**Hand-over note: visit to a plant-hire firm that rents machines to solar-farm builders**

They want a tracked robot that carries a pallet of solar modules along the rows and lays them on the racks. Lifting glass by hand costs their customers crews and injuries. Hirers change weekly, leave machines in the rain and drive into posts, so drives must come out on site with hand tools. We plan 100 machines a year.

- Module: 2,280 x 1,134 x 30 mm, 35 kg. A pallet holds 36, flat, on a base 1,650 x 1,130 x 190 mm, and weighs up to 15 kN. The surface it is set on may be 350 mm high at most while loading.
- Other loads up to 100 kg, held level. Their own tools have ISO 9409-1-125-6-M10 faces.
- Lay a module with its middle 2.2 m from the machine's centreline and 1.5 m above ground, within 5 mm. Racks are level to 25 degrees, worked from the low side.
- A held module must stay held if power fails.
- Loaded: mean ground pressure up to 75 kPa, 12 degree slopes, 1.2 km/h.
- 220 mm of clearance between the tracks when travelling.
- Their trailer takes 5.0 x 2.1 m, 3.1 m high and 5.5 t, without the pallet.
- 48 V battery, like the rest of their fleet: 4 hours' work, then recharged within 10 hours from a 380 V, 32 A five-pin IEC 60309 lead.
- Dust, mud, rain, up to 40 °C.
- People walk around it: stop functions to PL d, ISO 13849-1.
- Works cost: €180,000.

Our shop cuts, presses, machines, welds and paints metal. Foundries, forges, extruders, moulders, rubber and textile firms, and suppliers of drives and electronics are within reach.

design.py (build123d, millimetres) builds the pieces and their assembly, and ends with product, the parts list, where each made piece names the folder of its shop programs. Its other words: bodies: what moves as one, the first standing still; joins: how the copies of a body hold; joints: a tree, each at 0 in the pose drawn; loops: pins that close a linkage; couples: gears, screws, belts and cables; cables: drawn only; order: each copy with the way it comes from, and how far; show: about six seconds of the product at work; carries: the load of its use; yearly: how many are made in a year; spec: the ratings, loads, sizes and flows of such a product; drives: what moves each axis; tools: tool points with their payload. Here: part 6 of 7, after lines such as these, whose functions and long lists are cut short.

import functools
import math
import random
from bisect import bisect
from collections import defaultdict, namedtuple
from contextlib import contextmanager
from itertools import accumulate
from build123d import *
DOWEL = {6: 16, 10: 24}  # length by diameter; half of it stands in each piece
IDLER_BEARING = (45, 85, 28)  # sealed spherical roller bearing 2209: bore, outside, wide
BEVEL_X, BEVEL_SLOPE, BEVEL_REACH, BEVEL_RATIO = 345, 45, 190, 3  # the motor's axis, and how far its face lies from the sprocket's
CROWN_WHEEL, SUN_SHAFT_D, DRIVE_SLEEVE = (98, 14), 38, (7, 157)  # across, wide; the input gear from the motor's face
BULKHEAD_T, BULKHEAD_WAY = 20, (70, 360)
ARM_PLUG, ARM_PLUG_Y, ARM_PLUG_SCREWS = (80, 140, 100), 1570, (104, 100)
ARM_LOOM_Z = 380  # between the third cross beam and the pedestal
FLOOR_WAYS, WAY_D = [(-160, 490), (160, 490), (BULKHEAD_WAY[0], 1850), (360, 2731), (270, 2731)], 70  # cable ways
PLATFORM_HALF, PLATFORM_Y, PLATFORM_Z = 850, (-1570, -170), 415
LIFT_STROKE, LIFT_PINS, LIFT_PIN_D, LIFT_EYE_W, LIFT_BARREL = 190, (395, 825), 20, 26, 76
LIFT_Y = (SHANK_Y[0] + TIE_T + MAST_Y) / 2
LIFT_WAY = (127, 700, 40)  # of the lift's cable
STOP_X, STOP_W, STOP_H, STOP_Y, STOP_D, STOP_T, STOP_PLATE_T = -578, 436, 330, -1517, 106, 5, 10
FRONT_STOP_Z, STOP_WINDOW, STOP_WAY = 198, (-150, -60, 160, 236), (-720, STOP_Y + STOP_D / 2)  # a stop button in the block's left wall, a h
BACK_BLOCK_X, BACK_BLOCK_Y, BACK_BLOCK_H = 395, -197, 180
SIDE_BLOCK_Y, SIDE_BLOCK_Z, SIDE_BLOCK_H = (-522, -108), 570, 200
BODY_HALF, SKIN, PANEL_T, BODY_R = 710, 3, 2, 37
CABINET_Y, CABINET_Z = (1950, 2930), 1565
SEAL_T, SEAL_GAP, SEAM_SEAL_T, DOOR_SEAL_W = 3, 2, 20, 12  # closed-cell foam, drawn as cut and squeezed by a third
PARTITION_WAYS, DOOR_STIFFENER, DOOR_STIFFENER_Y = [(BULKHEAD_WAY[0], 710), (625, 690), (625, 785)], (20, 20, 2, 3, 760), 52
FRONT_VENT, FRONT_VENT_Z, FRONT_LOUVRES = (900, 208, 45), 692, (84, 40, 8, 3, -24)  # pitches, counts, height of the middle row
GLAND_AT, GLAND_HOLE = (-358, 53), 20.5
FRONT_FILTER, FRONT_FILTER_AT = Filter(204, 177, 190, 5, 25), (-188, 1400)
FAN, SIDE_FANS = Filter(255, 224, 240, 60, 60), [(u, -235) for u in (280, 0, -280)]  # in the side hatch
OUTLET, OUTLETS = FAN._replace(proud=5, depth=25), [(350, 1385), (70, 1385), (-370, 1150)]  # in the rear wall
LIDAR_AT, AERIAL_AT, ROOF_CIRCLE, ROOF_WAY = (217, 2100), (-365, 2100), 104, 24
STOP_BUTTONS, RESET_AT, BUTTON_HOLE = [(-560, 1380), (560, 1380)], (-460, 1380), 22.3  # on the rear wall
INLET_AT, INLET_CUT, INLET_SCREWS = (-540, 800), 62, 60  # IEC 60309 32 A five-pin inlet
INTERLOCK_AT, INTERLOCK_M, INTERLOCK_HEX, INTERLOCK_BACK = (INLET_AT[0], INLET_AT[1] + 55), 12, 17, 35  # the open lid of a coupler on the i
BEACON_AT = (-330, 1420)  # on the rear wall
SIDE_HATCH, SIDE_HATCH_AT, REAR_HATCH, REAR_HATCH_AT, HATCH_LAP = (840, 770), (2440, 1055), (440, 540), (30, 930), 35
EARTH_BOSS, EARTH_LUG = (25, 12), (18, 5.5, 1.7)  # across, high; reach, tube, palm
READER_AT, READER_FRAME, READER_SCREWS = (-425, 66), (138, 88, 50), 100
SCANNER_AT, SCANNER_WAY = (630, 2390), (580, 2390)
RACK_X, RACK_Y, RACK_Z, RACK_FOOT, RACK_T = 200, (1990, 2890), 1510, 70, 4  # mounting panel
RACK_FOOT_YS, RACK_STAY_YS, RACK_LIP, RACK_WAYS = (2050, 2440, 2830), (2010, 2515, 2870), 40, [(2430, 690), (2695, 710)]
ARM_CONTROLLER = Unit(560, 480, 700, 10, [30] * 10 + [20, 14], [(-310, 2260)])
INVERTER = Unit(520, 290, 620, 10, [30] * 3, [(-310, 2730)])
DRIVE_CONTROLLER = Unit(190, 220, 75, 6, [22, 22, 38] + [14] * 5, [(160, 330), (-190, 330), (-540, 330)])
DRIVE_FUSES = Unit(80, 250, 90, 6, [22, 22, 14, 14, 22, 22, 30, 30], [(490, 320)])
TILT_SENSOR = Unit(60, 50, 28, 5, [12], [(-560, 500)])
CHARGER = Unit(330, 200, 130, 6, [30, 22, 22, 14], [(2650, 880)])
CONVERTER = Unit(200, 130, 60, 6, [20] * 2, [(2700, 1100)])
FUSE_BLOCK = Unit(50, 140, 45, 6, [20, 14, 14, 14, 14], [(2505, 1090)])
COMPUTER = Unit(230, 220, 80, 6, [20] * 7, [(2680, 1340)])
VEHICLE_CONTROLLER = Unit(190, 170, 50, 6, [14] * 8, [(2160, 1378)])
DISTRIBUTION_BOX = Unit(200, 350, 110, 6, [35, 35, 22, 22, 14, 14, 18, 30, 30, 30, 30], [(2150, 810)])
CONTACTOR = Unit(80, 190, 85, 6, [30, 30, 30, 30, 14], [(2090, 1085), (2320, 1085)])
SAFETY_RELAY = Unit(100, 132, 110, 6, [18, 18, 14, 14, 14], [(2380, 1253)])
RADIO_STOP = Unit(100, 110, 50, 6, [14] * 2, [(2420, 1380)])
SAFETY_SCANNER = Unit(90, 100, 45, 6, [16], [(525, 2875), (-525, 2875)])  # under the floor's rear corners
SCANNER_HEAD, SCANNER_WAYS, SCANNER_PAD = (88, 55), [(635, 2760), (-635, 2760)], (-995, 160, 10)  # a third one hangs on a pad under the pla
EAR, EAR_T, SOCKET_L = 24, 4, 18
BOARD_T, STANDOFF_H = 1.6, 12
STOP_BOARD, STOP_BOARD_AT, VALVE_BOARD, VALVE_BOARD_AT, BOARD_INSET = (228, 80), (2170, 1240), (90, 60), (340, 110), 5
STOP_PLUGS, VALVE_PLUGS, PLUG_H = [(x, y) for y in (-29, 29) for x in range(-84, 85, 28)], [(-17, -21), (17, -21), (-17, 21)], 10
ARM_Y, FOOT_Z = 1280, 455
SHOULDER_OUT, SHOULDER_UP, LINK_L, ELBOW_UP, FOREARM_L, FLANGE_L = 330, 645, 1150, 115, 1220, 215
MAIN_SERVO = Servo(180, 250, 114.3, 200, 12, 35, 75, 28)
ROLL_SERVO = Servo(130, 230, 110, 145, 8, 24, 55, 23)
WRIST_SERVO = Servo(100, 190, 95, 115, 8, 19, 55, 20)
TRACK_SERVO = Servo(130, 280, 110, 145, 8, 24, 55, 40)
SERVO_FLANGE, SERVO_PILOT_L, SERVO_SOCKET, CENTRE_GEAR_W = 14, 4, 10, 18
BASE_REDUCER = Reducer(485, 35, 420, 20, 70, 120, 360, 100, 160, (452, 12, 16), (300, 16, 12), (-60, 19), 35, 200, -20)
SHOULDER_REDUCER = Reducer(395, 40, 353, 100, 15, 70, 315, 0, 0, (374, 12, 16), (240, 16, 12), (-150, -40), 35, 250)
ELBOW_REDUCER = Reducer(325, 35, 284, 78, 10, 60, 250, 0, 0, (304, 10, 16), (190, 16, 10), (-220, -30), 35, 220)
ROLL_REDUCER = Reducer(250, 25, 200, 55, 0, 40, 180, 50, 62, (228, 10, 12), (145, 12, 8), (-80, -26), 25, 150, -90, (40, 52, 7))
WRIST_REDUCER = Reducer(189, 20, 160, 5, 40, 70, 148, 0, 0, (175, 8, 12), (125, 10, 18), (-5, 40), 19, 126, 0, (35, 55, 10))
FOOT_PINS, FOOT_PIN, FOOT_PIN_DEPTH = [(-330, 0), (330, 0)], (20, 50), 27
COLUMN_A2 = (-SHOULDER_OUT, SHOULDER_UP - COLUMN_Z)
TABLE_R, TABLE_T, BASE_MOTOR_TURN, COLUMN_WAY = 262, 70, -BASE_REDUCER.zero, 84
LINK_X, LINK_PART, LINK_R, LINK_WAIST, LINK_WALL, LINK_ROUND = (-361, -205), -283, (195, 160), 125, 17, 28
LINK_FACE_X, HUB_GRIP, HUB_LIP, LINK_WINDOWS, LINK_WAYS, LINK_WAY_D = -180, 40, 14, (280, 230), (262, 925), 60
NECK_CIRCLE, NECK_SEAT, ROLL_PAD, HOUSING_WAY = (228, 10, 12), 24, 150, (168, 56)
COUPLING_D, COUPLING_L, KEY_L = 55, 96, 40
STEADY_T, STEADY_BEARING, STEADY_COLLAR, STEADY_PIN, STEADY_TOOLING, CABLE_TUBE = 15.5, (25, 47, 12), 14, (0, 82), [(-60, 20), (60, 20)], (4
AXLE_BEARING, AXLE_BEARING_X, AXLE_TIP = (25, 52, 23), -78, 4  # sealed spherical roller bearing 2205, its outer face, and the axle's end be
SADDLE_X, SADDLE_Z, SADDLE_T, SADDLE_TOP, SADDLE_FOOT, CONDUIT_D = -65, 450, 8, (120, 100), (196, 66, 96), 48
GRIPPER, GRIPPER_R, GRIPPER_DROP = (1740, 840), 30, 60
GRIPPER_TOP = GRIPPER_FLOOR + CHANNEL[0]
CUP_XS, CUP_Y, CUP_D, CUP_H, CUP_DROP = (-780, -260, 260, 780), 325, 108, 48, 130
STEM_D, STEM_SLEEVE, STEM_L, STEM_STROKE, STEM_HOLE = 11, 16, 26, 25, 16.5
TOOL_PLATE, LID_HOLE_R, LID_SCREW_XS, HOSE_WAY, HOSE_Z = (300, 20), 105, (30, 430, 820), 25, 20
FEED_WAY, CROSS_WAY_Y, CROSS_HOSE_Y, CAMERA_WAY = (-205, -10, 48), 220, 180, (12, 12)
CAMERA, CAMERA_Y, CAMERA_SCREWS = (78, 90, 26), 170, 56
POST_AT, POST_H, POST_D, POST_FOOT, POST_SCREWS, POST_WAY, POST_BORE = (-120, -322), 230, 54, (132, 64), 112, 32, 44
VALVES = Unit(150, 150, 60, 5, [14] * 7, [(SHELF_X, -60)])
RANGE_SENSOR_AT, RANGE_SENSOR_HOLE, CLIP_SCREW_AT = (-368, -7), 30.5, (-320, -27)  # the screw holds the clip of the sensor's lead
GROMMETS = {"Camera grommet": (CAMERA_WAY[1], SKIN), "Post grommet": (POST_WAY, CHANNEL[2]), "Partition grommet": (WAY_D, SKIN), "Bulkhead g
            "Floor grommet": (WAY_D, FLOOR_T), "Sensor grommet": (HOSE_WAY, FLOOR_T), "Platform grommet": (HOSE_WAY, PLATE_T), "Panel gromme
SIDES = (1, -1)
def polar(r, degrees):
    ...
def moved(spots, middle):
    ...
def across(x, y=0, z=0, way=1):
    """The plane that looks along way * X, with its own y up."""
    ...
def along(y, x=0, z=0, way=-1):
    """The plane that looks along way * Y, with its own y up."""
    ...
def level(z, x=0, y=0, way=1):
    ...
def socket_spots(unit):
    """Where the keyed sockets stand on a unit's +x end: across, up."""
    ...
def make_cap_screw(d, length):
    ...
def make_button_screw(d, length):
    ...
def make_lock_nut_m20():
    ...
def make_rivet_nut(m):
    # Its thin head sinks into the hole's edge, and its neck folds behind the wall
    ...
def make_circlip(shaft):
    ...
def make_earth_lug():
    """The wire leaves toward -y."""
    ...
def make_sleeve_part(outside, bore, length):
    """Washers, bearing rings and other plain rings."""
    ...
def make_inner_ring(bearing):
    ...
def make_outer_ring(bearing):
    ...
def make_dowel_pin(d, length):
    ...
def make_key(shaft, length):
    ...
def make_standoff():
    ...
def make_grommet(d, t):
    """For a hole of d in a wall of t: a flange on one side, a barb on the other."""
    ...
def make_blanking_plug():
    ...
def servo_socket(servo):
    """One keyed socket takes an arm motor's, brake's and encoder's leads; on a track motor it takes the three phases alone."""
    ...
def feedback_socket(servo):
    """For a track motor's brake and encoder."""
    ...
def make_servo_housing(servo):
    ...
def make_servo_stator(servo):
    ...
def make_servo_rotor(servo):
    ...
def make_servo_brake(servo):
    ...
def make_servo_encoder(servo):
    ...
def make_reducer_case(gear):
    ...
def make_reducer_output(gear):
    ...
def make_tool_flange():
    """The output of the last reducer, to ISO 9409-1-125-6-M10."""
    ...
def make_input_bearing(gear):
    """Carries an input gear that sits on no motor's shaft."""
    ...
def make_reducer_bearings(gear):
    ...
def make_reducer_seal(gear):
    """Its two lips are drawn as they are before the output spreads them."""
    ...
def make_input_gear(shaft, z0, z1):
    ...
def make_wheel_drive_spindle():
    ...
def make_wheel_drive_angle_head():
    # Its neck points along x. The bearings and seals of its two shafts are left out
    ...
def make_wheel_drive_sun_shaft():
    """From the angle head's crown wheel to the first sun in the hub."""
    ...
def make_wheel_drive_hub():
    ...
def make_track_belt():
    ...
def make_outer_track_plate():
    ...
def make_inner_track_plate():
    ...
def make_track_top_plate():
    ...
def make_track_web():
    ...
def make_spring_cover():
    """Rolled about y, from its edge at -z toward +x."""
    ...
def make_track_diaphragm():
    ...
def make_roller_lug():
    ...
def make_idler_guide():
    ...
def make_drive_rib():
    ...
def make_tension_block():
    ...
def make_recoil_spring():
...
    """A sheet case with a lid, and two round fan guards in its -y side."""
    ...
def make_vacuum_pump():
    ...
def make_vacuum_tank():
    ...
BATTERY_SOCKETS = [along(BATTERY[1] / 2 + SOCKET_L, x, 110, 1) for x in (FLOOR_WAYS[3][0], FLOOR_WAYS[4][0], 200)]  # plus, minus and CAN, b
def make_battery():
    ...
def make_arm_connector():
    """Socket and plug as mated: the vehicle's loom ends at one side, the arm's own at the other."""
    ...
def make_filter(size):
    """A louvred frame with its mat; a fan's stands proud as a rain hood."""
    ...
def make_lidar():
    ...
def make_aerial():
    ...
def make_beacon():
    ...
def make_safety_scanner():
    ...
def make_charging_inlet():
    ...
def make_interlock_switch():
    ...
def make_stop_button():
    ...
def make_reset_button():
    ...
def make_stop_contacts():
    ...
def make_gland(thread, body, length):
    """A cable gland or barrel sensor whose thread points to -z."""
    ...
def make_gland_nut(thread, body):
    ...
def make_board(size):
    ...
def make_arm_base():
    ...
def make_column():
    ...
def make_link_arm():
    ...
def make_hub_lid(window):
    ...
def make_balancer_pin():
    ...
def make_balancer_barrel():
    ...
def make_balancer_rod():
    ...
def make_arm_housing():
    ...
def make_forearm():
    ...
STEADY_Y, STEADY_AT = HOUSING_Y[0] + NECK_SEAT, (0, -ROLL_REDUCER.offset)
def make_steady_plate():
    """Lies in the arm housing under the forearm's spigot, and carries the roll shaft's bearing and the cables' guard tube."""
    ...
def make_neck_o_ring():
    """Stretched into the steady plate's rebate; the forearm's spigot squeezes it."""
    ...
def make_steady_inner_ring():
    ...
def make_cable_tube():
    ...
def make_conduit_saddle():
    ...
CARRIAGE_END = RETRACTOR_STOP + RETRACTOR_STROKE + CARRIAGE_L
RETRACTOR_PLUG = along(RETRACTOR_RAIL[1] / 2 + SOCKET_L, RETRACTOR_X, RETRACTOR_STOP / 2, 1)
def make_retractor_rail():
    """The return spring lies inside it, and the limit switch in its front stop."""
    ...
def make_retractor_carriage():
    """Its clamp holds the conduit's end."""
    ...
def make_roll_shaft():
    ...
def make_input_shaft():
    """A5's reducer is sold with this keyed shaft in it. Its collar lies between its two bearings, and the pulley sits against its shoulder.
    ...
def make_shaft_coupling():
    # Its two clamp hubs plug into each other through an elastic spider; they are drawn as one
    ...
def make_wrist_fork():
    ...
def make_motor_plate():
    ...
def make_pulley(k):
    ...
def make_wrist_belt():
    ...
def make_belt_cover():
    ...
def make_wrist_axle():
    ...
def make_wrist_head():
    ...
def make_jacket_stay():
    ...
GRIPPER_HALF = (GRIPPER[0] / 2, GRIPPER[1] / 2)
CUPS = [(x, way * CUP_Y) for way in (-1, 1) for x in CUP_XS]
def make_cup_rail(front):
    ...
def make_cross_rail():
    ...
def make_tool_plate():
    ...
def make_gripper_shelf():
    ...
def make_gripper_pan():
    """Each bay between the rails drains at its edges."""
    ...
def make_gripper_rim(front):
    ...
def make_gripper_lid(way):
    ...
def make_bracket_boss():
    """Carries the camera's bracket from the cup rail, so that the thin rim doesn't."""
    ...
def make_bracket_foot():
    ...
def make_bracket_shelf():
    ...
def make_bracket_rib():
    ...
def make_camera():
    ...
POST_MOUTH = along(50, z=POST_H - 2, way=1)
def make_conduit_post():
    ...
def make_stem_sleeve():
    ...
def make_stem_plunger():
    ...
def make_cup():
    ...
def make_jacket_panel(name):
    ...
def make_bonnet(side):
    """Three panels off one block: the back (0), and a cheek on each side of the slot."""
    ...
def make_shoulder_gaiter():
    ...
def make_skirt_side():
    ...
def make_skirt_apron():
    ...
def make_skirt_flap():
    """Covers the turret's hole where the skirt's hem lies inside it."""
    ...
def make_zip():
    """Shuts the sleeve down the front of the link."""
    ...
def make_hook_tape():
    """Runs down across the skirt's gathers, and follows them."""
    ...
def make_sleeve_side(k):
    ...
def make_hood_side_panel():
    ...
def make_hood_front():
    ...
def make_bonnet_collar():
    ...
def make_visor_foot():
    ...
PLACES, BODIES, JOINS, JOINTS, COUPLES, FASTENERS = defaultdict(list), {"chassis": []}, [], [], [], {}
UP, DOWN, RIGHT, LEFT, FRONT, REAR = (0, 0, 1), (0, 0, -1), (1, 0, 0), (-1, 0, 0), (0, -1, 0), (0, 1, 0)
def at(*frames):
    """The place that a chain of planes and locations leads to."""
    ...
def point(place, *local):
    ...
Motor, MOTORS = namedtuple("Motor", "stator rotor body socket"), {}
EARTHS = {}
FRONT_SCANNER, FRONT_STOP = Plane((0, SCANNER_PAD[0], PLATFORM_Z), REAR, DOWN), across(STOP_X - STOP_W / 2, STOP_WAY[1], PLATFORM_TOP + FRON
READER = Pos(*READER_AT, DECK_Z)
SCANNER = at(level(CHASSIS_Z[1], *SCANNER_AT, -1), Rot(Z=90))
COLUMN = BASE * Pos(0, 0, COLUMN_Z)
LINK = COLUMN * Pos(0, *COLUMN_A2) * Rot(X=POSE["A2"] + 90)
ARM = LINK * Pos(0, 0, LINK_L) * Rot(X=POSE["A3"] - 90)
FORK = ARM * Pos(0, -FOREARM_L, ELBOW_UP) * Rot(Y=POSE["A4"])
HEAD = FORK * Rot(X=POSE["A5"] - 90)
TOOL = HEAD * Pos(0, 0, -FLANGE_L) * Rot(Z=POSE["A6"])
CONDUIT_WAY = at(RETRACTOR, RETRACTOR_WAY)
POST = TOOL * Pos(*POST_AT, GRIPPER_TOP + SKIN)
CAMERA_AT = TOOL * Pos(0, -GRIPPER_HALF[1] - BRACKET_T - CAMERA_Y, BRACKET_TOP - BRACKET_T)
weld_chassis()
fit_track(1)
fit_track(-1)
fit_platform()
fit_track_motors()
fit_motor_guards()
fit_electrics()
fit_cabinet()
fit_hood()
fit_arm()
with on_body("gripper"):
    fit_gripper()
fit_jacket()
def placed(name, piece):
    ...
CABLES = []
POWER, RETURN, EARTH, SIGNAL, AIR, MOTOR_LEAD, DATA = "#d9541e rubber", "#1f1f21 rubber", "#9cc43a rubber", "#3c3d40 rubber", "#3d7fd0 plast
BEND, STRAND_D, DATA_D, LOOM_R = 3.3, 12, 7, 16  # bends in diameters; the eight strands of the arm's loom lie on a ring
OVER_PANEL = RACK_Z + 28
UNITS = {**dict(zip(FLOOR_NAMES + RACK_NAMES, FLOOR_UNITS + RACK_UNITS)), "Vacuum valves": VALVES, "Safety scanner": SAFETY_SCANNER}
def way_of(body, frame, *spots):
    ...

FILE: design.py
def lay(d, finish, way):
    """A cable that runs straight from corner to corner (body, point) and rounds each."""
    way = [way[0], *(b for a, b, c in zip(way, way[1:], way[2:]) if a[0] != c[0] or (b[1] - a[1]).get_angle(c[1] - b[1]) > 1), way[-1]]
    through = [(*way[0], way[1][1] - way[0][1])]
    for k in range(1, len(way) - 1):
        body, here = way[k]
        a, b = here - way[k - 1][1], way[k + 1][1] - here
        cut = min(BEND * d * math.tan(math.radians(a.get_angle(b)) / 2) + d / 4, a.length * (0.5 + 0.5 * (k == 1)), b.length * (0.5 + 0.5 * (k == len(way) - 2)))
        through += [(body, here - a.normalized() * cut, a), (body, here + b.normalized() * cut, b)]
    through.append((*way[-1], way[-1][1] - way[-2][1]))
    kept = [spot for spot, last in zip(through, [None] + through) if not last or (spot[1] - last[1]).length > 1]
    CABLES.append({"d": d, "finish": finish, "through": [[body, [round(v, 1) for v in spot], [round(v, 3) for v in lie.normalized()]] for body, spot, lie in kept]})


def beside(way, u, v=0):
    """The corners of a strand that runs beside a way; it starts u to its side and v over it."""
    lies = [(b[1] - a[1]).normalized() for a, b in zip(way, way[1:])]
    side = lies[0].cross(Vector(UP if abs(lies[0].Z) < 0.9 else REAR)).normalized()
    off, found = side * u + side.cross(lies[0]) * v, []
    for (body, here), a, b in zip(way, lies[:1] + lies, lies + lies[-1:]):
        mitre = off - a * (off.dot(a + b) / a.dot(a + b))
        off = mitre - b * mitre.dot(b)
        found.append((body, here + mitre))
    return found


def lead(plug, d, body="chassis", reach=None):
    """The straight start of a cable at a plug, which looks along its z."""
    return way_of(body, plug, (0, 0, 0), (0, 0, reach or (BEND + 0.3) * d))


def wire(d, finish, start, end, *via, bodies=("chassis", "chassis"), frame=Pos(), reach=(None, None)):
    """From plug to plug. In a corner of via, ... repeats the corner before and None takes the last corner's value."""
    head, (plug, corner) = (lead(place, d, body, length) for place, body, length in zip((start, end), bodies, reach))
    before, last = (point(at(frame).inverse(), *spot[1]) for spot in (head[1], corner))
    for spot in via:
        before = [b if v is ... else l if v is None else v for v, b, l in zip(spot, before, last)]
        head += way_of(bodies[0], frame, before)
    lay(d, finish, head + [(bodies[0], corner[1]), plug])


def port(name, k, copy=0):
    unit = UNITS[name]
    return at(PLACES[name][copy], across(unit.l / 2 + SOCKET_L, *socket_spots(unit)[k]))


def board_plug(name, plugs, k, copy=0):
    return at(PLACES[name][copy], Pos(*plugs[k], BOARD_T + PLUG_H))


def over(x):
    """Across the mounting panel, at that distance."""
    return (x, ..., ...), (x, None, None)


def behind(dy, dz):
    """Through the mounting panel's front way."""
    return (RACK_X + 230, ..., ...), (..., RACK_WAYS[0][0] + dy, RACK_WAYS[0][1] + dz), (RACK_X - 45, ..., ...)


def forward(k, dx, dz, y):
    """Through a way of the partition, and on under the deck to y."""
    x, z = PARTITION_WAYS[k]
    return (x + dx, ..., ...), (..., CABINET_Y[0] + 70, z + dz), (..., y, ...)


def wire_supply():
    box, battery = functools.partial(port, "Distribution box"), [at(PLACES["Battery"][0], plug) for plug in BATTERY_SOCKETS]
    for pole, colour in enumerate((POWER, RETURN)):
        apart = 22 * pole - 11
        wire(23, colour, battery[pole], box(pole), (..., ..., None), (545, ..., ...), (..., None, ...))
        wire(12, colour, port("Charger", 1 + pole), box(2 + pole), *over(380))
        for k in (0, 1):
            wire(18, colour, box(9 - 2 * k + pole), port("Contactor", pole, k), *over(420 + 45 * k + apart))
        wire(18, colour, port("Contactor", 2 + pole), port("Inverter", pole), (510, ..., ...), (..., RACK_WAYS[1][0] + apart, RACK_WAYS[1][1]), (130, ..., ...))
        wire(18, colour, port("Contactor", 2 + pole, 1), port("Drive fuses", 6 + pole), *forward(1, -apart, 0, 580), reach=(None, 77 - apart))
        for k, d in enumerate((12, 6, 12)):
            wire(d, colour, port("Drive fuses", 4 - 2 * k + pole), port("Drive controller", pole, k), (..., ..., 750 + 15 * k), (None, None, ...))
    wire(16, POWER, along(CABINET_Y[1] - 40, -INLET_AT[0], INLET_AT[1]), port("Charger", 0), (420, ..., ...), (..., None, None), reach=(130, None))
    fan = lambda k, x: at(PLACES["Filter fan"][k], along(FAN.cut / 2 - 1, x, 20 - FAN.depth, 1))
    wire(6, POWER, box(4), fan(0, 30), (360, ..., ...), (..., 2420, OVER_PANEL), (None, ..., ...), (..., None, 1100))
    for k in (0, 1):
        wire(6, POWER, fan(k, -30), fan(k + 1, 30))
    wire(8, POWER, box(5), port("Vacuum pump", 0), *forward(2, -10, -10, 820), (..., None, None))
    wire(10, POWER, box(6), port("Converter", 0), *over(350))
    wire(16, POWER, port("Inverter", 2), port("Arm controller", 7), (40, 2720, 800), (110, 2580, ...), (..., 2500, None), (..., None, ...))
    wire(7, SIGNAL, port("Vehicle controller", 3), battery[2], (590, ..., ...), (..., 2770, 630), (FLOOR_WAYS[4][0] + 70, ..., ...), (FLOOR_WAYS[4][0], FLOOR_WAYS[4][1] + 20, ...), (..., ..., 530), (None, None, 480))
    wire(STRAND_D, AIR, port("Vacuum pump", 1), port("Vacuum tank", 0), (..., 825, ...), (60, ..., ...), (60, None, None))


def wire_drives():
    drive = functools.partial(port, "Drive controller")
    for copy, (k, (x, y)) in enumerate(((0, FLOOR_WAYS[1]), (2, FLOOR_WAYS[0]))):
        motor = PLACES["Track servo housing"][copy]
        wire(26, MOTOR_LEAD, drive(2, k), at(motor, servo_socket(TRACK_SERVO)), (..., y, ...), (x, ..., ...), reach=(None, BEVEL_X - abs(x) - TRACK_SERVO.frame / 2 - SERVO_SOCKET))
        wire(8, SIGNAL, drive(3, k), at(motor, feedback_socket(TRACK_SERVO)), (..., ..., 730), (x, y + 20, ...), (..., ..., None))
    wire(14, MOTOR_LEAD, drive(2, 1), along(LIFT_Y + LIFT_BARREL / 2, *LIFT_WAY[:2], 1), (..., None, None), reach=(None, 90))
    wire(7, SIGNAL, port("Vehicle controller", 4), drive(4), *forward(2, 10, 10, 470), (None, None, 720))
    wire(7, SIGNAL, board_plug("Stop board", STOP_PLUGS, 4), drive(6), *forward(2, -10, 10, 500), (None, None, 710))
    for k in (0, 1):
        for line in (4, 6):
            wire(7, SIGNAL, drive(line + 1, k), drive(line, k + 1), (..., ..., 695), (None, None, ...))
    wire(7, SIGNAL, drive(5, 2), port("Tilt sensor", 0), (..., ..., 695), (None, None, ...))


def wire_earths():
    inlet, case = along(CABINET_Y[1] - 40, -INLET_AT[0], INLET_AT[1] - 18), at(PLACES["Inverter"][0], across(INVERTER.l / 2, 125, 40))
    for k, start in enumerate((inlet, case)):
        wire(5, EARTH, start, EARTHS["floor", k], (..., 2790, ...), (None, ..., None))
    wire(5, EARTH, EARTHS["cabinet"], EARTHS["floor", 2], (..., 2780, 760), (None, ..., None))
    for hand, door in zip(SIDES, ("rear door", "front door")):
        (_, one), (_, other) = (lead(EARTHS[name], 5)[1] for name in (door, ("wall", hand)))
        slack = Vector(-40, 0, -150)
        lay(5, EARTH, lead(EARTHS[door], 5, door) + [(door, one + slack), ("chassis", other + slack)] + lead(EARTHS["wall", hand], 5)[::-1])


def wire_stops():
    stop = functools.partial(board_plug, "Stop board", STOP_PLUGS)
    wire(7, SIGNAL, port("Fuse block", 1), stop(0), *over(330))
    for k in (0, 1):
        wire(6, SIGNAL, stop(1 + k), port("Contactor", 4, k), *over(305))
        wire(7, SIGNAL, stop(5 + 6 * k), port("Safety relay", k), *over(340))
    wire(7, SIGNAL, stop(3), port("Arm controller", 8), *behind(-10, 10))
    wire(6, SIGNAL, stop(6), port("Vehicle controller", 2), *over(295))
    for k, (u, z) in enumerate((*STOP_BUTTONS, RESET_AT)):
        wire(6, SIGNAL, stop(7 + k), along(CABINET_Y[1] - 47, -u, z), (440 + 15 * k, ..., ...), (..., 2600, OVER_PANEL), *[(None, ..., ...)] * (k < 2), (None, 2780, None))
    wire(6, SIGNAL, stop(10), port("Radio stop", 0), *over(322))
    wire(6, SIGNAL, stop(13), along(CABINET_Y[1] - INTERLOCK_BACK, -INTERLOCK_AT[0], INTERLOCK_AT[1]), (565, ..., ...), (..., 2700, None), (None, 2780, ...))
    for k, (x, y) in enumerate(SCANNER_WAYS):
        inside = [(610, ..., ...), (x, y, 760)] if x > 0 else [(355, ..., ...), (..., 2540, OVER_PANEL), (x, ..., ...), (x, y, 1100)]
        wire(7, SIGNAL, port("Safety relay", 2 + k), port("Safety scanner", 0, k + 1), *inside, (..., ..., None), reach=(None, abs(x) - SAFETY_SCANNER.at[0][0] - SAFETY_SCANNER.l / 2 - SOCKET_L))
    # The platform's two leads pass over the mast plate, and hang beside the left fork in a bight that rolls with the lift.
    under = PLATFORM_Z - 6
    button = lead(FRONT_STOP.offset(SKIN - STOP_T - 47).rotated((0, 0, 180)), 7, "platform", STOP_WAY[0] - FRONT_STOP.origin.X - STOP_T + SKIN - 47) + way_of("platform", Pos(), (*STOP_WAY, under), (STOP_WAY[0], -1250, under))
    for k, (start, end) in enumerate(((stop(12), button), (port("Safety relay", 4), lead(port("Safety scanner", 0), 7, "platform")))):
        x, y, (way_x, way_z), head = 10 * k - 395, 145 + 15 * k, moved([polar(22, 90 * k)], PARTITION_WAYS[2])[0], lead(start, 7)
        deck = way_of("chassis", Pos(), (way_x, *tuple(head[1][1])[1:]), (way_x, CABINET_Y[0] + 70, way_z), (way_x, y, way_z), (x + 150, y, way_z), (x, y, 720), (x, 70, 720), (x, 70, 260))
        lay(7, SIGNAL, head + deck + way_of("platform", Pos(), (x, -30, 260), (x, -30, under), (x, -800, under)) + end[::-1])


def wire_controls():
    roof = lambda x, y: level(CABINET_Z + SEAL_GAP - SOCKET_L, x, y, -1)
    wire(12, POWER, port("Converter", 1), port("Fuse block", 0), *over(325))
    wire(7, SIGNAL, port("Fuse block", 2), port("Computer", 0), *over(345))
    wire(7, SIGNAL, port("Fuse block", 3), port("Vehicle controller", 0), *over(375))
    wire(9, SIGNAL, port("Fuse block", 4), port("Arm controller", 10), *behind(0, 22))
    wire(6, SIGNAL, port("Vehicle controller", 1), port("Computer", 4), *over(390))
    wire(6, SIGNAL, port("Vehicle controller", 6), port("Charger", 3), *over(500))
    wire(6, SIGNAL, port("Vehicle controller", 7), along(CABINET_Y[1] + SEAL_GAP - SOCKET_L, -BEACON_AT[0], BEACON_AT[1]), (425, ..., ...), (..., 2860, None), (None, ..., ...))
    wire(7, SIGNAL, port("Computer", 5), port("Arm controller", 9), *behind(10, 10))
    for way, plug in ((-1, port("Vehicle controller", 5)), (1, port("Radio stop", 1))):
        wire(5, SIGNAL, plug, roof(AERIAL_AT[0], AERIAL_AT[1] + 4 * way), (275, ..., ...), (..., 2275 + 25 * way, None), reach=(None, 35))
    wire(7, SIGNAL, port("Computer", 1), roof(*LIDAR_AT), (405, ..., ...), (..., 2300, None))
    wire(6, SIGNAL, port("Computer", 3), at(SCANNER, along(READER_FRAME[2] / 2, z=READER_FRAME[1] - 32, way=1)), (SCANNER_WAY[0], ..., ...), (*SCANNER_WAY, 760), reach=(None, 25))
    gland = (GLAND_AT[0], FRONT_VENT_Z + GLAND_AT[1])
    wire(6, "#8d8f90 rubber", port("Computer", 2), at(READER, level(READER_FRAME[1] - 58, way=-1)), *forward(2, 10, -10, 180), (gland[0], ..., gland[1]), (..., -62, ...), (gland[0] - 45, -40, 820), (None, -18, None), reach=(None, 21))


def wire_arm():
    (x, y), low = FLOOR_WAYS[2], BULKHEAD_WAY[1]
    high, (front, rear) = PARTITION_WAYS[0][1], (ARM_PLUG_Y + way * ARM_PLUG[1] / 2 for way in (-1, 1))
    feed = way_of("chassis", Pos(), (x, y + 130, high), (x, y, high), (x, y, low), (x, rear, low))
    foot = way_of("chassis", Pos(), (x, front, ARM_LOOM_Z), (x, front - 50, ARM_LOOM_Z), (0, ARM_Y, ARM_LOOM_Z), (0, ARM_Y, FOOT_Z + 10)) + way_of("column", COLUMN, (0, 0, TABLE_T))
    lower, upper = LINK_WAYS
    # At the shoulder the loom rolls on the column's drum in a U, under the elbow it hangs in a bight, and the last motor's lead coils round A5.
    on_drum = lambda x, *angles: [(x, *moved([polar(lower - 8, a)], COLUMN_A2)[0]) for a in angles]
    link = way_of("column", COLUMN, (0, 0, 260), (50, -5, 400), *on_drum(45, 45, 75, 105, 137), *on_drum(-80, 137, 108))
    link += way_of("link arm", LINK, (-80, 0, lower), (LINK_PART, 0, lower), (LINK_PART, 0, upper), (-100, 0, upper))
    coil = [(k * 1.1 - 95, *polar(88 - 2 * k, -45 * k)) for k in range(1, 14)]
    elbow = way_of("forearm", ARM, (70, -50, -225), (50, 90, -218), (-110, 190, -165), (-110, 262, -40), (-110, 262, 90))
    # The strands for A3, gripper and retractor rise behind the A3 motor in a wide loop, which draws in toward either end of A3
    riser = elbow[:1] + way_of("forearm", ARM, (150, 20, -205), (150, 140, -110), (150, 140, 170), (160, -50, 130))
    tube = way_of("forearm", ARM, (0, 290, HOUSING_WAY[0]), (0, 100, HOUSING_WAY[0]), (0, -120, ELBOW_UP), (0, STEADY_Y, ELBOW_UP))
    conduit = way_of("retractor carriage", CONDUIT_WAY, (0, 0, CARRIAGE_END)) + way_of("forearm", CONDUIT_WAY, (0, 0, 0))
    conduit += way_of("forearm", ARM, (SADDLE_X, -540, SADDLE_Z), (-195, -960, 375)) + way_of("gripper", Pos(), (-200, -110, 2440)) + lead(at(POST, POST_MOUTH), CONDUIT_D, "gripper", 65)[::-1]
    lay(CONDUIT_D, "#232426 plastic", conduit)
    feed_x, feed_z, _ = FEED_WAY
    # The gripper's strands enter the conduit by a U that rolls beside the retractor.
    post = way_of("forearm", ARM, (160, -135, 270)) + way_of("forearm", CONDUIT_WAY, (95, 0, 150), (95, 0, CARRIAGE_END + 75)) + way_of("retractor carriage", CONDUIT_WAY, (0, 0, CARRIAGE_END + 75))
    post += conduit[1:-1] + way_of("gripper", TOOL, (*POST_AT, GRIPPER_TOP + SKIN + POST_H - 2), (*POST_AT, feed_z))
    post += way_of("gripper", TOOL, (feed_x, POST_AT[1], feed_z), (feed_x, -230, feed_z))
    motor = lambda axis, reach=None: lead(MOTORS[axis].socket, STRAND_D, MOTORS[axis].body, reach)[::-1]
    valves, board = port("Vacuum valves", 3, 1), board_plug("Valve board", VALVE_PLUGS, 0, 1)
    strands = [
        (foot, motor("A1")),
        (foot, way_of("column", COLUMN, (0, -12, 360), (MOTORS["A2"].socket.position.X, -70, 360)) + motor("A2")),
        (foot + link + riser, way_of("forearm", ARM, (230, -70, 170)) + motor("A3", 50)),
        (foot + link + elbow, way_of("forearm", ARM, (-110, 280, 175)) + motor("A4", 47)),
        (foot + link + elbow, beside(tube, 8) + way_of("wrist fork", FORK, (-8, 400, 0)) + motor("A5", 25)),
        (foot + link + elbow, beside(tube, -8) + way_of("wrist fork", FORK, (8, 358, 0), (-40, 315, 40), (-94.5, 270, 40), (-94.5, 120, -15), *coil[:6]) + way_of("wrist head", HEAD, *coil[6:], (-81, 0, 62), (-81, 103, 45)) + motor("A6")),
        (foot + link + riser, beside(post, *polar(6.5, 210)) + way_of("gripper", TOOL, (-260, -170, 22)) + lead(board, STRAND_D, "gripper", 40)[::-1]),
        (foot + link + riser, beside(post, *polar(6.5, 30)) + way_of("gripper", TOOL, (-520, -215, 0)) + lead(valves, STRAND_D, "gripper", 87)[::-1]),
    ]
    for k, (loom, tail) in enumerate(strands):
        strand, finish = beside(feed, *polar(LOOM_R, 45 * k)), (MOTOR_LEAD, SIGNAL, AIR)[max(0, k - 5)]
        drop = strand[1][1]
        if k < 7:
            head = lead(port("Arm controller", k), STRAND_D, reach=drop.X - port("Arm controller", k).position.X) + strand[:2]
        else:
            head = lead(port("Vacuum tank", 1), STRAND_D) + way_of("chassis", Pos(), (-38, 845, 690), (520, 845, 690), (520, 1780, 800), (drop.X, drop.Y, 800))
        lay(STRAND_D, finish, head + strand[2:])
        lay(STRAND_D, finish, beside(loom, *polar(LOOM_R, 45 * k)) + tail)
    # The camera's four pairs run in the middle of the loom, and meet no board on their way.
    data, (way_y, way_z) = lead(port("Computer", 6), DATA_D), RACK_WAYS[0]
    lay(DATA_D, DATA, data + way_of("chassis", Pos(), (RACK_X + 250, *tuple(data[1][1])[1:]), (RACK_X + 250, way_y, way_z - 12), (RACK_X - 45, way_y, way_z - 12), (RACK_X - 45, 2200, high)) + feed)
    inside = way_of("gripper", TOOL, (feed_x, -CROSS_WAY_Y, HOSE_Z + 6), (0, -CROSS_WAY_Y, HOSE_Z + 6), (0, -330, HOSE_Z), (0, -395, CAMERA_WAY[0]))
    camera = lead(at(CAMERA_AT, along(CAMERA[1] / 2, z=-CAMERA[2] / 2, way=1)), DATA_D, "gripper")[::-1]
    lay(DATA_D, DATA, foot + link + riser + beside(post[:-1] + way_of("gripper", TOOL, (feed_x, -275, feed_z)), *polar(8, 120)) + inside + camera)
    # The lead of the retractor's switch lies on the loom, between two strands.
    switch, valley = lead(port("Arm controller", 11), 5), lambda k: polar(LOOM_R + 5, 45 * k + 22.5)
    lay(5, SIGNAL, switch + way_of("chassis", Pos(), (switch[1][1].X, switch[1][1].Y - 50, high + 70), (x, y + 200, high + 70)) + beside(feed, *valley(6)))
    lay(5, SIGNAL, beside(foot + link + riser, *valley(0)) + way_of("forearm", ARM, (130, -175, 280), (-60, -225, 340)) + lead(at(CONDUIT_WAY, RETRACTOR_PLUG), 5, "forearm", 40)[::-1])


def wire_gripper():
    """One circuit has the four outer cups and the other the four inner ones, so that either holds a module about its middle."""
    on = dict(bodies=("gripper", "gripper"), frame=TOOL)
    plug = functools.partial(board_plug, "Valve board", VALVE_PLUGS)
    for copy, turn in enumerate((0, 180)):
        shelf = TOOL * Rot(Z=turn)
        for k, end, row in ((0, 1, -1), (1, -1, -1), (5, -1, 1), (6, 1, 1)):
            x, y = end * CUP_XS[3 - copy], row * CUP_Y
            cup = len(CUPS) - CUPS.index((-x, -y) if turn else (x, y))
            run = (..., row * (CROSS_WAY_Y + 25), HOSE_Z) if end > 0 else (..., row * CROSS_HOSE_Y, HOSE_Z + 4 - 8 * copy)
            wire(7, AIR, port("Vacuum valves", k, copy), shelf * Pos(x, y, STEM_L + 14 - GRIPPER_DROP), run, (x, ..., ...), bodies=("gripper", f"cup {cup}"), frame=shelf, reach=(35 - 10 * end, HOSE_Z + GRIPPER_DROP - STEM_L - 14))
        wire(5, SIGNAL, plug(1, copy), port("Vacuum valves", 4, copy), (495, ..., ...), (..., None, None), bodies=on["bodies"], frame=shelf)
    wire(STRAND_D, AIR, port("Vacuum valves", 2, 1), port("Vacuum valves", 3), (-580, ..., ...), (..., CROSS_WAY_Y, HOSE_Z), (540, ..., ...), (..., None, None), **on)
    wire(6, SIGNAL, plug(2, 1), plug(0), (-250, -CROSS_WAY_Y, HOSE_Z - 2), (215, ..., ...), (..., 60, ...), **on, reach=(35, 35))
    wire(5, SIGNAL, plug(2), at(TOOL, across(GRIPPER_HALF[0] - 14, *RANGE_SENSOR_AT, -1)), (225, 60, 30), (..., -200, ...), (CUP_XS[2] - 6.5, -255, HOSE_Z), (..., None, ...), **on, reach=(40, None))


wire_supply()
wire_drives()
wire_earths()
wire_stops()
wire_controls()
wire_arm()
wire_gripper()


if __name__ == "__main__":
    assembly = Compound(children=[
        *placed("Floor", make_floor()),  # Floor
        *placed("Chassis side", make_chassis_side()),  # Chassis side
        *placed("Mast plate", make_mast_plate()),  # Mast plate
        *placed("Mast rib", make_mast_rib()),  # Mast rib
        *placed("Bulkhead", make_bulkhead()),  # Bulkhead
        *placed("Pedestal plate", make_pedestal_plate()),  # Pedestal plate
        *placed("Battery tray", make_battery_tray()),  # Battery tray
        *placed("Gusset", make_gusset()),  # Gusset
        *placed("Sill", make_sill()),  # Sill
        *placed("Rivet nut M6", make_rivet_nut(6)),  # Rivet nut M6
        *placed("Cross beam", make_cross_beam()),  # Cross beam
        *placed("Beam flange", make_beam_flange()),  # Beam flange
        *placed("Motor guard", make_motor_guard()),  # Motor guard
        *placed("Guard rib", make_guard_rib()),  # Guard rib
        *placed("Guard ear", make_guard_ear()),  # Guard ear
        *placed("Guard lug", make_guard_lug()),  # Guard lug
        *placed("Battery cover", make_battery_cover()),  # Battery cover
        *placed("Sill seal", make_sill_seal()),  # Sill seal
        *placed("Bulkhead grommet", make_grommet(*GROMMETS["Bulkhead grommet"])),  # Bulkhead grommet
        *placed("Pedestal grommet", make_grommet(*GROMMETS["Pedestal grommet"])),  # Pedestal grommet
        *placed("Arm connector", make_arm_connector()),  # Arm connector
        *placed("Clevis lug", make_clevis_lug()),  # Clevis lug
        *placed("Dowel pin", make_dowel_pin(*FOOT_PIN)),  # Dowel pin
        *placed("Dowel pin 6", make_dowel_pin(6, DOWEL[6])),  # Dowel pin 6
        *placed("Dowel pin 10", make_dowel_pin(10, DOWEL[10])),  # Dowel pin 10
        *placed("Floor grommet", make_grommet(*GROMMETS["Floor grommet"])),  # Floor grommet
        *placed("Earth lug", make_earth_lug()),  # Earth lug
        *placed("Sensor grommet", make_grommet(*GROMMETS["Sensor grommet"])),  # Sensor grommet
        *placed("Inner track plate", make_inner_track_plate()),  # Inner track plate
        *placed("Track top plate", make_track_top_plate()),  # Track top plate
        *placed("Track web", make_track_web()),  # Track web
        *placed("Spring cover", make_spring_cover()),  # Spring cover
        *placed("Outer track plate", make_outer_track_plate()),  # Outer track plate
        *placed("Track diaphragm", make_track_diaphragm()),  # Track diaphragm
        *placed("Roller lug", make_roller_lug()),  # Roller lug
        *placed("Idler guide", make_idler_guide()),  # Idler guide
        *placed("Tension block", make_tension_block()),  # Tension block
        *placed("Drive rib", make_drive_rib()),  # Drive rib
        *placed("Roller shaft", make_roller_shaft()),  # Roller shaft
        *placed("Track roller", make_track_roller()),  # Track roller
        *placed("Idler hub", make_idler_hub()),  # Idler hub
        *placed("Idler wheel", make_idler_wheel()),  # Idler wheel
        *placed("Idler shaft", make_idler_shaft()),  # Idler shaft
        *placed("Bearing 2209 inner ring", make_inner_ring(IDLER_BEARING)),  # Bearing 2209 inner ring

        *placed("Bearing 2209 outer ring", make_outer_ring(IDLER_BEARING)),  # Bearing 2209 outer ring
        *placed("Circlip 45", make_circlip(45)),  # Circlip 45
        *placed("Idler yoke", make_idler_yoke()),  # Idler yoke
        *placed("Recoil spring", make_recoil_spring()),  # Recoil spring
        *placed("Grease cylinder", make_grease_cylinder()),  # Grease cylinder
        *placed("Wheel drive spindle", make_wheel_drive_spindle()),  # Wheel drive spindle
        *placed("Wheel drive hub", make_wheel_drive_hub()),  # Wheel drive hub
        *placed("Wheel drive angle head", make_wheel_drive_angle_head()),  # Wheel drive angle head
        *placed("Wheel drive sun shaft", make_wheel_drive_sun_shaft()),  # Wheel drive sun shaft
        *placed("Sprocket", make_sprocket()),  # Sprocket
        *placed("Track servo housing", make_servo_housing(TRACK_SERVO)),  # Track servo housing
        *placed("Track servo stator", make_servo_stator(TRACK_SERVO)),  # Track servo stator
        *placed("Track servo rotor", make_servo_rotor(TRACK_SERVO)),  # Track servo rotor
        *placed("Track servo brake", make_servo_brake(TRACK_SERVO)),  # Track servo brake
        *placed("Track servo encoder", make_servo_encoder(TRACK_SERVO)),  # Track servo encoder
        *placed("Wheel drive input gear", make_input_gear(TRACK_SERVO.shaft, *DRIVE_SLEEVE)),  # Wheel drive input gear
        *placed("Track belt", make_track_belt()),  # Track belt
        *placed("Platform plate", make_platform_plate()),  # Platform plate
        *placed("Fork", make_fork()),  # Fork
        *placed("Platform front tube", make_platform_tube("front")),  # Platform front tube
        *placed("Platform middle tube", make_platform_tube("middle")),  # Platform middle tube
        *placed("Platform side tube", make_platform_tube("side")),  # Platform side tube
        *placed("Platform rear tube", make_platform_tube("rear")),  # Platform rear tube
        *placed("Platform outer tube", make_platform_tube("outer")),  # Platform outer tube
        *placed("Lashing eye", make_lashing_eye()),  # Lashing eye
        *placed("Fork tie", make_fork_tie()),  # Fork tie
        *placed("Peg pad", make_peg_pad()),  # Peg pad
        *placed("Stop band", make_stop_band()),  # Stop band
        *placed("Stop front", make_stop_front()),  # Stop front
        *placed("Stop back", make_stop_back()),  # Stop back
        *placed("Back block", make_back_block()),  # Back block
        *placed("Back block cap", make_block_cap(BACK_BLOCK_H)),  # Back block cap
        *placed("Side block", make_side_block()),  # Side block
        *placed("Side block cap", make_block_cap(SIDE_BLOCK_H)),  # Side block cap
        *placed("Left mat", make_left_mat()),  # Left mat
        *placed("Right mat", make_right_mat()),  # Right mat
        *placed("Peg", make_peg()),  # Peg
        *placed("Lift shield", make_lift_shield()),  # Lift shield
        *placed("Scanner pad", make_scanner_pad()),  # Scanner pad
        *placed("Safety scanner", make_safety_scanner()),  # Safety scanner
        *placed("Platform grommet", make_grommet(*GROMMETS["Platform grommet"])),  # Platform grommet
        *placed("Stop cover", make_stop_cover()),  # Stop cover
        *placed("Back block cover", make_back_cover()),  # Back block cover
        *placed("Rivet nut M10", make_rivet_nut(10)),  # Rivet nut M10
        *placed("Side block cover", make_side_cover()),  # Side block cover
        *placed("Lift rail", make_lift_rail()),  # Lift rail
        *placed("Lift runner", make_lift_runner()),  # Lift runner
        *placed("Lift cylinder", make_lift_cylinder()),  # Lift cylinder
        *placed("Lift ram", make_lift_ram()),  # Lift ram
        *placed("Lock nut M20", make_lock_nut_m20()),  # Lock nut M20
        *placed("Battery", make_battery()),  # Battery
        *placed("Arm controller", make_cased_unit(ARM_CONTROLLER)),  # Arm controller
        *placed("Inverter", make_cased_unit(INVERTER)),  # Inverter
        *placed("Drive controller", make_finned_unit(DRIVE_CONTROLLER)),  # Drive controller
        *placed("Vacuum pump", make_vacuum_pump()),  # Vacuum pump
        *placed("Vacuum tank", make_vacuum_tank()),  # Vacuum tank
        *placed("Tilt sensor", make_cased_unit(TILT_SENSOR)),  # Tilt sensor
        *placed("Mounting panel", make_mounting_panel()),  # Mounting panel
        *placed("Panel stay", make_panel_stay()),  # Panel stay
        *placed("Panel tie", make_panel_tie()),  # Panel tie
        *placed("Panel grommet", make_grommet(*GROMMETS["Panel grommet"])),  # Panel grommet
        *placed("Charger", make_finned_unit(CHARGER)),  # Charger
        *placed("Converter", make_finned_unit(CONVERTER)),  # Converter
        *placed("Computer", make_finned_unit(COMPUTER)),  # Computer
        *placed("Vehicle controller", make_finned_unit(VEHICLE_CONTROLLER)),  # Vehicle controller
        *placed("Distribution box", make_cased_unit(DISTRIBUTION_BOX)),  # Distribution box
        *placed("Contactor", make_cased_unit(CONTACTOR)),  # Contactor
        *placed("Drive fuses", make_cased_unit(DRIVE_FUSES)),  # Drive fuses
        *placed("Fuse block", make_cased_unit(FUSE_BLOCK)),  # Fuse block
        *placed("Safety relay", make_cased_unit(SAFETY_RELAY)),  # Safety relay
        *placed("Radio stop", make_cased_unit(RADIO_STOP)),  # Radio stop
        *placed("Standoff", make_standoff()),  # Standoff
        *placed("Stop board", make_board(STOP_BOARD)),  # Stop board
        *placed("Sensor frame", make_sensor_frame()),  # Sensor frame
        *placed("Vision sensor", make_code_reader()),  # Vision sensor
        *placed("Cabinet shell", make_cabinet_shell()),  # Cabinet shell
        *placed("Right body side", make_right_body_side()),  # Right body side
        *placed("Left body side", make_left_body_side()),  # Left body side
        *placed("Deck rim", make_deck_rim()),  # Deck rim
        *placed("Bow", make_bow()),  # Bow
        *placed("Deck rib", make_deck_rib()),  # Deck rib
        *placed("Partition", make_partition()),  # Partition
        *placed("Partition grommet", make_grommet(*GROMMETS["Partition grommet"])),  # Partition grommet
        *placed("Seam seal", make_seam_seal()),  # Seam seal
        *placed("Roof seal", make_roof_seal()),  # Roof seal
        *placed("Earth boss", make_sleeve_part(EARTH_BOSS[0], 6, EARTH_BOSS[1])),  # Earth boss
        *placed("Rivet nut M5", make_rivet_nut(5)),  # Rivet nut M5
        *placed("Filter fan", make_filter(FAN)),  # Filter fan
        *placed("Outlet filter", make_filter(OUTLET)),  # Outlet filter
        *placed("Front outlet filter", make_filter(FRONT_FILTER)),  # Front outlet filter
        *placed("Beacon", make_beacon()),  # Beacon
        *placed("Lidar", make_lidar()),  # Lidar
        *placed("Aerial", make_aerial()),  # Aerial
        *placed("Stop button", make_stop_button()),  # Stop button
        *placed("Stop contacts", make_stop_contacts()),  # Stop contacts
        *placed("Reset button", make_reset_button()),  # Reset button
        *placed("Reset contacts", make_stop_contacts()),  # Reset contacts
        *placed("Charging inlet", make_charging_inlet()),  # Charging inlet
        *placed("Interlock switch", make_interlock_switch()),  # Interlock switch
        *placed("Interlock nut", make_gland_nut(INTERLOCK_M, INTERLOCK_HEX)),  # Interlock nut
        *placed("Side hatch", make_hatch(SIDE_HATCH, SIDE_FANS)),  # Side hatch
        *placed("Rear hatch", make_hatch(REAR_HATCH)),  # Rear hatch
        *placed("Side hatch seal", make_hatch_seal(SIDE_HATCH)),  # Side hatch seal
        *placed("Rear hatch seal", make_hatch_seal(REAR_HATCH)),  # Rear hatch seal
        *placed("Door seal", make_door_seal(DOOR_SEAL_LS[0])),  # Door seal
        *placed("Door end seal", make_door_seal(DOOR_SEAL_LS[1])),  # Door end seal
        *placed("Door stiffener", make_door_stiffener()),  # Door stiffener
        *placed("Side panel", make_side_panel()),  # Side panel
        *placed("Rear door", make_door(1)),  # Rear door
        *placed("Hinge wall leaf", make_hinge_half(False)),  # Hinge wall leaf
        *placed("Hinge door leaf", make_hinge_half(True)),  # Hinge door leaf
        *placed("Lock case", make_lock_case()),  # Lock case
        *placed("Lock handle", make_lock_handle()),  # Lock handle
        *placed("Lock nut", make_lock_nut()),  # Lock nut
        *placed("Lock tongue", make_lock_tongue()),  # Lock tongue
        *placed("Door filter", make_door_filter()),  # Door filter
        *placed("Front door", make_door(-1)),  # Front door
        *placed("Hood", make_hood()),  # Hood
        *placed("Hood side", make_hood_side()),  # Hood side
        *placed("Side vent", make_side_vent()),  # Side vent
        *placed("Front vent", make_front_vent()),  # Front vent
        *placed("Cable gland", make_gland(20, 24, 26)),  # Cable gland
        *placed("Gland nut", make_gland_nut(20, 24)),  # Gland nut
        *placed("Column", make_column()),  # Column
        *placed("Base reducer case", make_reducer_case(BASE_REDUCER)),  # Base reducer case
        *placed("Base reducer bearings", make_reducer_bearings(BASE_REDUCER)),  # Base reducer bearings
        *placed("Base reducer seal", make_reducer_seal(BASE_REDUCER)),  # Base reducer seal
        *placed("Base reducer output", make_reducer_output(BASE_REDUCER)),  # Base reducer output
        *placed("Main servo housing", make_servo_housing(MAIN_SERVO)),  # Main servo housing
        *placed("Main servo stator", make_servo_stator(MAIN_SERVO)),  # Main servo stator
        *placed("Main servo rotor", make_servo_rotor(MAIN_SERVO)),  # Main servo rotor
        *placed("Main servo brake", make_servo_brake(MAIN_SERVO)),  # Main servo brake
        *placed("Main servo encoder", make_servo_encoder(MAIN_SERVO)),  # Main servo encoder
        *placed("Base reducer input gear", make_input_gear(BASE_REDUCER.shaft, *BASE_REDUCER.sleeve)),  # Base reducer input gear
        *placed("Arm base", make_arm_base()),  # Arm base
        *placed("Deck half", make_deck_half()),  # Deck half
        *placed("Shoulder reducer case", make_reducer_case(SHOULDER_REDUCER)),  # Shoulder reducer case
        *placed("Shoulder reducer bearings", make_reducer_bearings(SHOULDER_REDUCER)),  # Shoulder reducer bearings
        *placed("Shoulder reducer seal", make_reducer_seal(SHOULDER_REDUCER)),  # Shoulder reducer seal
        *placed("Shoulder reducer output", make_reducer_output(SHOULDER_REDUCER)),  # Shoulder reducer output
        *placed("Shoulder reducer input gear", make_input_gear(SHOULDER_REDUCER.shaft, *SHOULDER_REDUCER.sleeve)),  # Shoulder reducer input gear
        *placed("Jacket stay", make_jacket_stay()),  # Jacket stay
        *placed("Balancer pin", make_balancer_pin()),  # Balancer pin
        *placed("Balancer barrel", make_balancer_barrel()),  # Balancer barrel
        *placed("Balancer rod", make_balancer_rod()),  # Balancer rod
        *placed("Large washer M20", make_sleeve_part(60, 22, 4)),  # Large washer M20
        *placed("Link arm", make_link_arm()),  # Link arm
        *placed("Shoulder lid", make_hub_lid(LINK_WINDOWS[0])),  # Shoulder lid
        *placed("Arm housing", make_arm_housing()),  # Arm housing
        *placed("Elbow reducer case", make_reducer_case(ELBOW_REDUCER)),  # Elbow reducer case
        *placed("Elbow reducer bearings", make_reducer_bearings(ELBOW_REDUCER)),  # Elbow reducer bearings
        *placed("Elbow reducer seal", make_reducer_seal(ELBOW_REDUCER)),  # Elbow reducer seal
        *placed("Elbow reducer output", make_reducer_output(ELBOW_REDUCER)),  # Elbow reducer output
        *placed("Elbow reducer input gear", make_input_gear(ELBOW_REDUCER.shaft, *ELBOW_REDUCER.sleeve)),  # Elbow reducer input gear
        *placed("Forearm", make_forearm()),  # Forearm
        *placed("Conduit saddle", make_conduit_saddle()),  # Conduit saddle
        *placed("Retractor rail", make_retractor_rail()),  # Retractor rail
        *placed("Retractor carriage", make_retractor_carriage()),  # Retractor carriage
        *placed("Roll reducer case", make_reducer_case(ROLL_REDUCER)),  # Roll reducer case
        *placed("Roll reducer bearings", make_reducer_bearings(ROLL_REDUCER)),  # Roll reducer bearings
        *placed("Roll reducer seal", make_reducer_seal(ROLL_REDUCER)),  # Roll reducer seal
        *placed("Roll reducer output", make_reducer_output(ROLL_REDUCER)),  # Roll reducer output
        *placed("Roll reducer input bearing", make_input_bearing(ROLL_REDUCER)),  # Roll reducer input bearing
        *placed("Steady plate", make_steady_plate()),  # Steady plate
        *placed("Neck O-ring", make_neck_o_ring()),  # Neck O-ring
        *placed("Steady bearing inner ring", make_steady_inner_ring()),  # Steady bearing inner ring
        *placed("Steady bearing outer ring", make_outer_ring(STEADY_BEARING)),  # Steady bearing outer ring
        *placed("Cable tube", make_cable_tube()),  # Cable tube
        *placed("Roll servo housing", make_servo_housing(ROLL_SERVO)),  # Roll servo housing
        *placed("Roll servo stator", make_servo_stator(ROLL_SERVO)),  # Roll servo stator
        *placed("Roll servo rotor", make_servo_rotor(ROLL_SERVO)),  # Roll servo rotor
        *placed("Roll servo brake", make_servo_brake(ROLL_SERVO)),  # Roll servo brake
        *placed("Roll servo encoder", make_servo_encoder(ROLL_SERVO)),  # Roll servo encoder
        *placed("Shaft coupling", make_shaft_coupling()),  # Shaft coupling
        *placed("Roll shaft", make_roll_shaft()),  # Roll shaft
        *placed("Key 8x7x40", make_key(ROLL_REDUCER.shaft, KEY_L)),  # Key 8x7x40
        *placed("Roll reducer input gear", make_input_gear(ROLL_REDUCER.shaft, *ROLL_REDUCER.sleeve)),  # Roll reducer input gear
        *placed("Wrist fork", make_wrist_fork()),  # Wrist fork
        *placed("Wrist head", make_wrist_head()),  # Wrist head
        *placed("Bearing 2205 inner ring", make_inner_ring(AXLE_BEARING)),  # Bearing 2205 inner ring
        *placed("Bearing 2205 outer ring", make_outer_ring(AXLE_BEARING)),  # Bearing 2205 outer ring
        *placed("Circlip 25", make_circlip(25)),  # Circlip 25
        *placed("Wrist reducer case", make_reducer_case(WRIST_REDUCER)),  # Wrist reducer case
        *placed("Wrist reducer bearings", make_reducer_bearings(WRIST_REDUCER)),  # Wrist reducer bearings
        *placed("Wrist reducer seal", make_reducer_seal(WRIST_REDUCER)),  # Wrist reducer seal
        *placed("Wrist reducer output", make_reducer_output(WRIST_REDUCER)),  # Wrist reducer output
        *placed("Wrist reducer input bearing", make_input_bearing(WRIST_REDUCER)),  # Wrist reducer input bearing
        *placed("Tool flange", make_tool_flange()),  # Tool flange
        *placed("Wrist servo housing", make_servo_housing(WRIST_SERVO)),  # Wrist servo housing
        *placed("Wrist servo stator", make_servo_stator(WRIST_SERVO)),  # Wrist servo stator
        *placed("Wrist servo rotor", make_servo_rotor(WRIST_SERVO)),  # Wrist servo rotor
        *placed("Wrist servo brake", make_servo_brake(WRIST_SERVO)),  # Wrist servo brake
        *placed("Wrist servo encoder", make_servo_encoder(WRIST_SERVO)),  # Wrist servo encoder
        *placed("Wrist reducer input gear", make_input_gear(WRIST_REDUCER.shaft, *WRIST_REDUCER.sleeve)),  # Wrist reducer input gear
        *placed("Wrist axle", make_wrist_axle()),  # Wrist axle
        *placed("Motor plate", make_motor_plate()),  # Motor plate
        *placed("Small pulley", make_pulley(0)),  # Small pulley
        *placed("Wrist reducer input shaft", make_input_shaft()),  # Wrist reducer input shaft
        *placed("Large pulley", make_pulley(1)),  # Large pulley
        *placed("Wrist belt", make_wrist_belt()),  # Wrist belt
        *placed("Belt cover", make_belt_cover()),  # Belt cover
        *placed("Washer M6", make_sleeve_part(12, 6.4, 1.6)),  # Washer M6
        *placed("Elbow lid", make_hub_lid(LINK_WINDOWS[1])),  # Elbow lid
        *placed("Tool plate", make_tool_plate()),  # Tool plate
        *placed("Cross rail", make_cross_rail()),  # Cross rail
        *placed("Front cup rail", make_cup_rail(True)),  # Front cup rail
        *placed("Rear cup rail", make_cup_rail(False)),  # Rear cup rail
        *placed("Gripper shelf", make_gripper_shelf()),  # Gripper shelf
        *placed("Bracket boss", make_bracket_boss()),  # Bracket boss
        *placed("Hose grommet", make_grommet(*GROMMETS["Hose grommet"])),  # Hose grommet
        *placed("Feed grommet", make_grommet(*GROMMETS["Feed grommet"])),  # Feed grommet
        *placed("Vacuum valves", make_cased_unit(VALVES)),  # Vacuum valves
        *placed("Valve board", make_board(VALVE_BOARD)),  # Valve board
        *placed("Gripper pan", make_gripper_pan()),  # Gripper pan
        *placed("Front gripper rim", make_gripper_rim(True)),  # Front gripper rim
        *placed("Rear gripper rim", make_gripper_rim(False)),  # Rear gripper rim
        *placed("Range sensor", make_gland(30, 36, 22)),  # Range sensor
        *placed("Range sensor nut", make_gland_nut(30, 36)),  # Range sensor nut
        *placed("Camera grommet", make_grommet(*GROMMETS["Camera grommet"])),  # Camera grommet
        *placed("Blanking plug", make_blanking_plug()),  # Blanking plug
        *placed("Bracket foot", make_bracket_foot()),  # Bracket foot
        *placed("Bracket shelf", make_bracket_shelf()),  # Bracket shelf
        *placed("Bracket rib", make_bracket_rib()),  # Bracket rib
        *placed("Camera", make_camera()),  # Camera
        *placed("Stem sleeve", make_stem_sleeve()),  # Stem sleeve
        *placed("Stem plunger", make_stem_plunger()),  # Stem plunger
        *placed("Cup", make_cup()),  # Cup
        *placed("Right gripper lid", make_gripper_lid(1)),  # Right gripper lid
        *placed("Left gripper lid", make_gripper_lid(-1)),  # Left gripper lid
        *placed("Post grommet", make_grommet(*GROMMETS["Post grommet"])),  # Post grommet
        *placed("Conduit post", make_conduit_post()),  # Conduit post
        *placed("Skirt side", make_skirt_side()),  # Skirt side
        *placed("Large washer M6", make_sleeve_part(18, 6.4, 1.6)),  # Large washer M6
        *placed("Skirt", make_jacket_panel("skirt")),  # Skirt
        *placed("Skirt apron", make_skirt_apron()),  # Skirt apron
        *placed("Skirt flap", make_skirt_flap()),  # Skirt flap
        *placed("Shoulder gaiter", make_shoulder_gaiter()),  # Shoulder gaiter
        *placed("Elbow gaiter half", make_jacket_panel("elbow gaiter")),  # Elbow gaiter half
        *placed("Hook tape", make_hook_tape()),  # Hook tape
        *placed("Zip", make_zip()),  # Zip
        *placed("Lower sleeve side", make_sleeve_side(0)),  # Lower sleeve side
        *placed("Upper sleeve side", make_sleeve_side(1)),  # Upper sleeve side
        *placed("Sleeve", make_jacket_panel("sleeve")),  # Sleeve
        *placed("Sleeve facing", make_jacket_panel("facing")),  # Sleeve facing
        *placed("Elbow hood front", make_hood_front()),  # Elbow hood front
        *placed("Elbow hood", make_jacket_panel("hood")),  # Elbow hood
        *placed("Elbow hood side", make_hood_side_panel()),  # Elbow hood side
        *placed("Cuff half", make_jacket_panel("cuff")),  # Cuff half
        *placed("Snout half", make_jacket_panel("snout")),  # Snout half
        *placed("Visor foot", make_visor_foot()),  # Visor foot
        *placed("Visor", make_jacket_panel("visor")),  # Visor
        *placed("Bonnet collar", make_bonnet_collar()),  # Bonnet collar
        *placed("Bonnet", make_bonnet(0)),  # Bonnet
        *placed("Right bonnet cheek", make_bonnet(-1)),  # Right bonnet cheek
        *placed("Left bonnet cheek", make_bonnet(1)),  # Left bonnet cheek
        *placed("Button screw M5x10", make_button_screw(5, 10)),  # Button screw M5x10
        *placed("Button screw M5x12", make_button_screw(5, 12)),  # Button screw M5x12
        *placed("Button screw M5x16", make_button_screw(5, 16)),  # Button screw M5x16
        *placed("Button screw M6x12", make_button_screw(6, 12)),  # Button screw M6x12
        *placed("Button screw M6x16", make_button_screw(6, 16)),  # Button screw M6x16
        *placed("Button screw M10x16", make_button_screw(10, 16)),  # Button screw M10x16
        *placed("Button screw M10x20", make_button_screw(10, 20)),  # Button screw M10x20
        *placed("Cap screw M4x8", make_cap_screw(4, 8)),  # Cap screw M4x8
        *placed("Cap screw M5x10", make_cap_screw(5, 10)),  # Cap screw M5x10
        *placed("Cap screw M5x12", make_cap_screw(5, 12)),  # Cap screw M5x12
        *placed("Cap screw M5x16", make_cap_screw(5, 16)),  # Cap screw M5x16
        *placed("Cap screw M6x10", make_cap_screw(6, 10)),  # Cap screw M6x10
        *placed("Cap screw M6x12", make_cap_screw(6, 12)),  # Cap screw M6x12
        *placed("Cap screw M6x16", make_cap_screw(6, 16)),  # Cap screw M6x16
        *placed("Cap screw M6x20", make_cap_screw(6, 20)),  # Cap screw M6x20
        *placed("Cap screw M6x25", make_cap_screw(6, 25)),  # Cap screw M6x25
        *placed("Cap screw M6x40", make_cap_screw(6, 40)),  # Cap screw M6x40
        *placed("Cap screw M8x16", make_cap_screw(8, 16)),  # Cap screw M8x16
        *placed("Cap screw M8x22", make_cap_screw(8, 22)),  # Cap screw M8x22
        *placed("Cap screw M8x25", make_cap_screw(8, 25)),  # Cap screw M8x25
        *placed("Cap screw M8x30", make_cap_screw(8, 30)),  # Cap screw M8x30
        *placed("Cap screw M8x35", make_cap_screw(8, 35)),  # Cap screw M8x35
        *placed("Cap screw M10x16", make_cap_screw(10, 16)),  # Cap screw M10x16
        *placed("Cap screw M10x25", make_cap_screw(10, 25)),  # Cap screw M10x25
        *placed("Cap screw M10x35", make_cap_screw(10, 35)),  # Cap screw M10x35
        *placed("Cap screw M10x40", make_cap_screw(10, 40)),  # Cap screw M10x40
        *placed("Cap screw M10x45", make_cap_screw(10, 45)),  # Cap screw M10x45
        *placed("Cap screw M10x50", make_cap_screw(10, 50)),  # Cap screw M10x50
        *placed("Cap screw M10x80", make_cap_screw(10, 80)),  # Cap screw M10x80
        *placed("Cap screw M12x30", make_cap_screw(12, 30)),  # Cap screw M12x30
        *placed("Cap screw M12x35", make_cap_screw(12, 35)),  # Cap screw M12x35
        *placed("Cap screw M12x40", make_cap_screw(12, 40)),  # Cap screw M12x40
        *placed("Cap screw M12x45", make_cap_screw(12, 45)),  # Cap screw M12x45
        *placed("Cap screw M12x55", make_cap_screw(12, 55)),  # Cap screw M12x55
        *placed("Cap screw M12x60", make_cap_screw(12, 60)),  # Cap screw M12x60
        *placed("Cap screw M16x65", make_cap_screw(16, 65)),  # Cap screw M16x65
        *placed("Cap screw M16x70", make_cap_screw(16, 70)),  # Cap screw M16x70
        *placed("Cap screw M20x90", make_cap_screw(20, 90)),  # Cap screw M20x90
        *placed("Cap screw M20x100", make_cap_screw(20, 100)),  # Cap screw M20x100
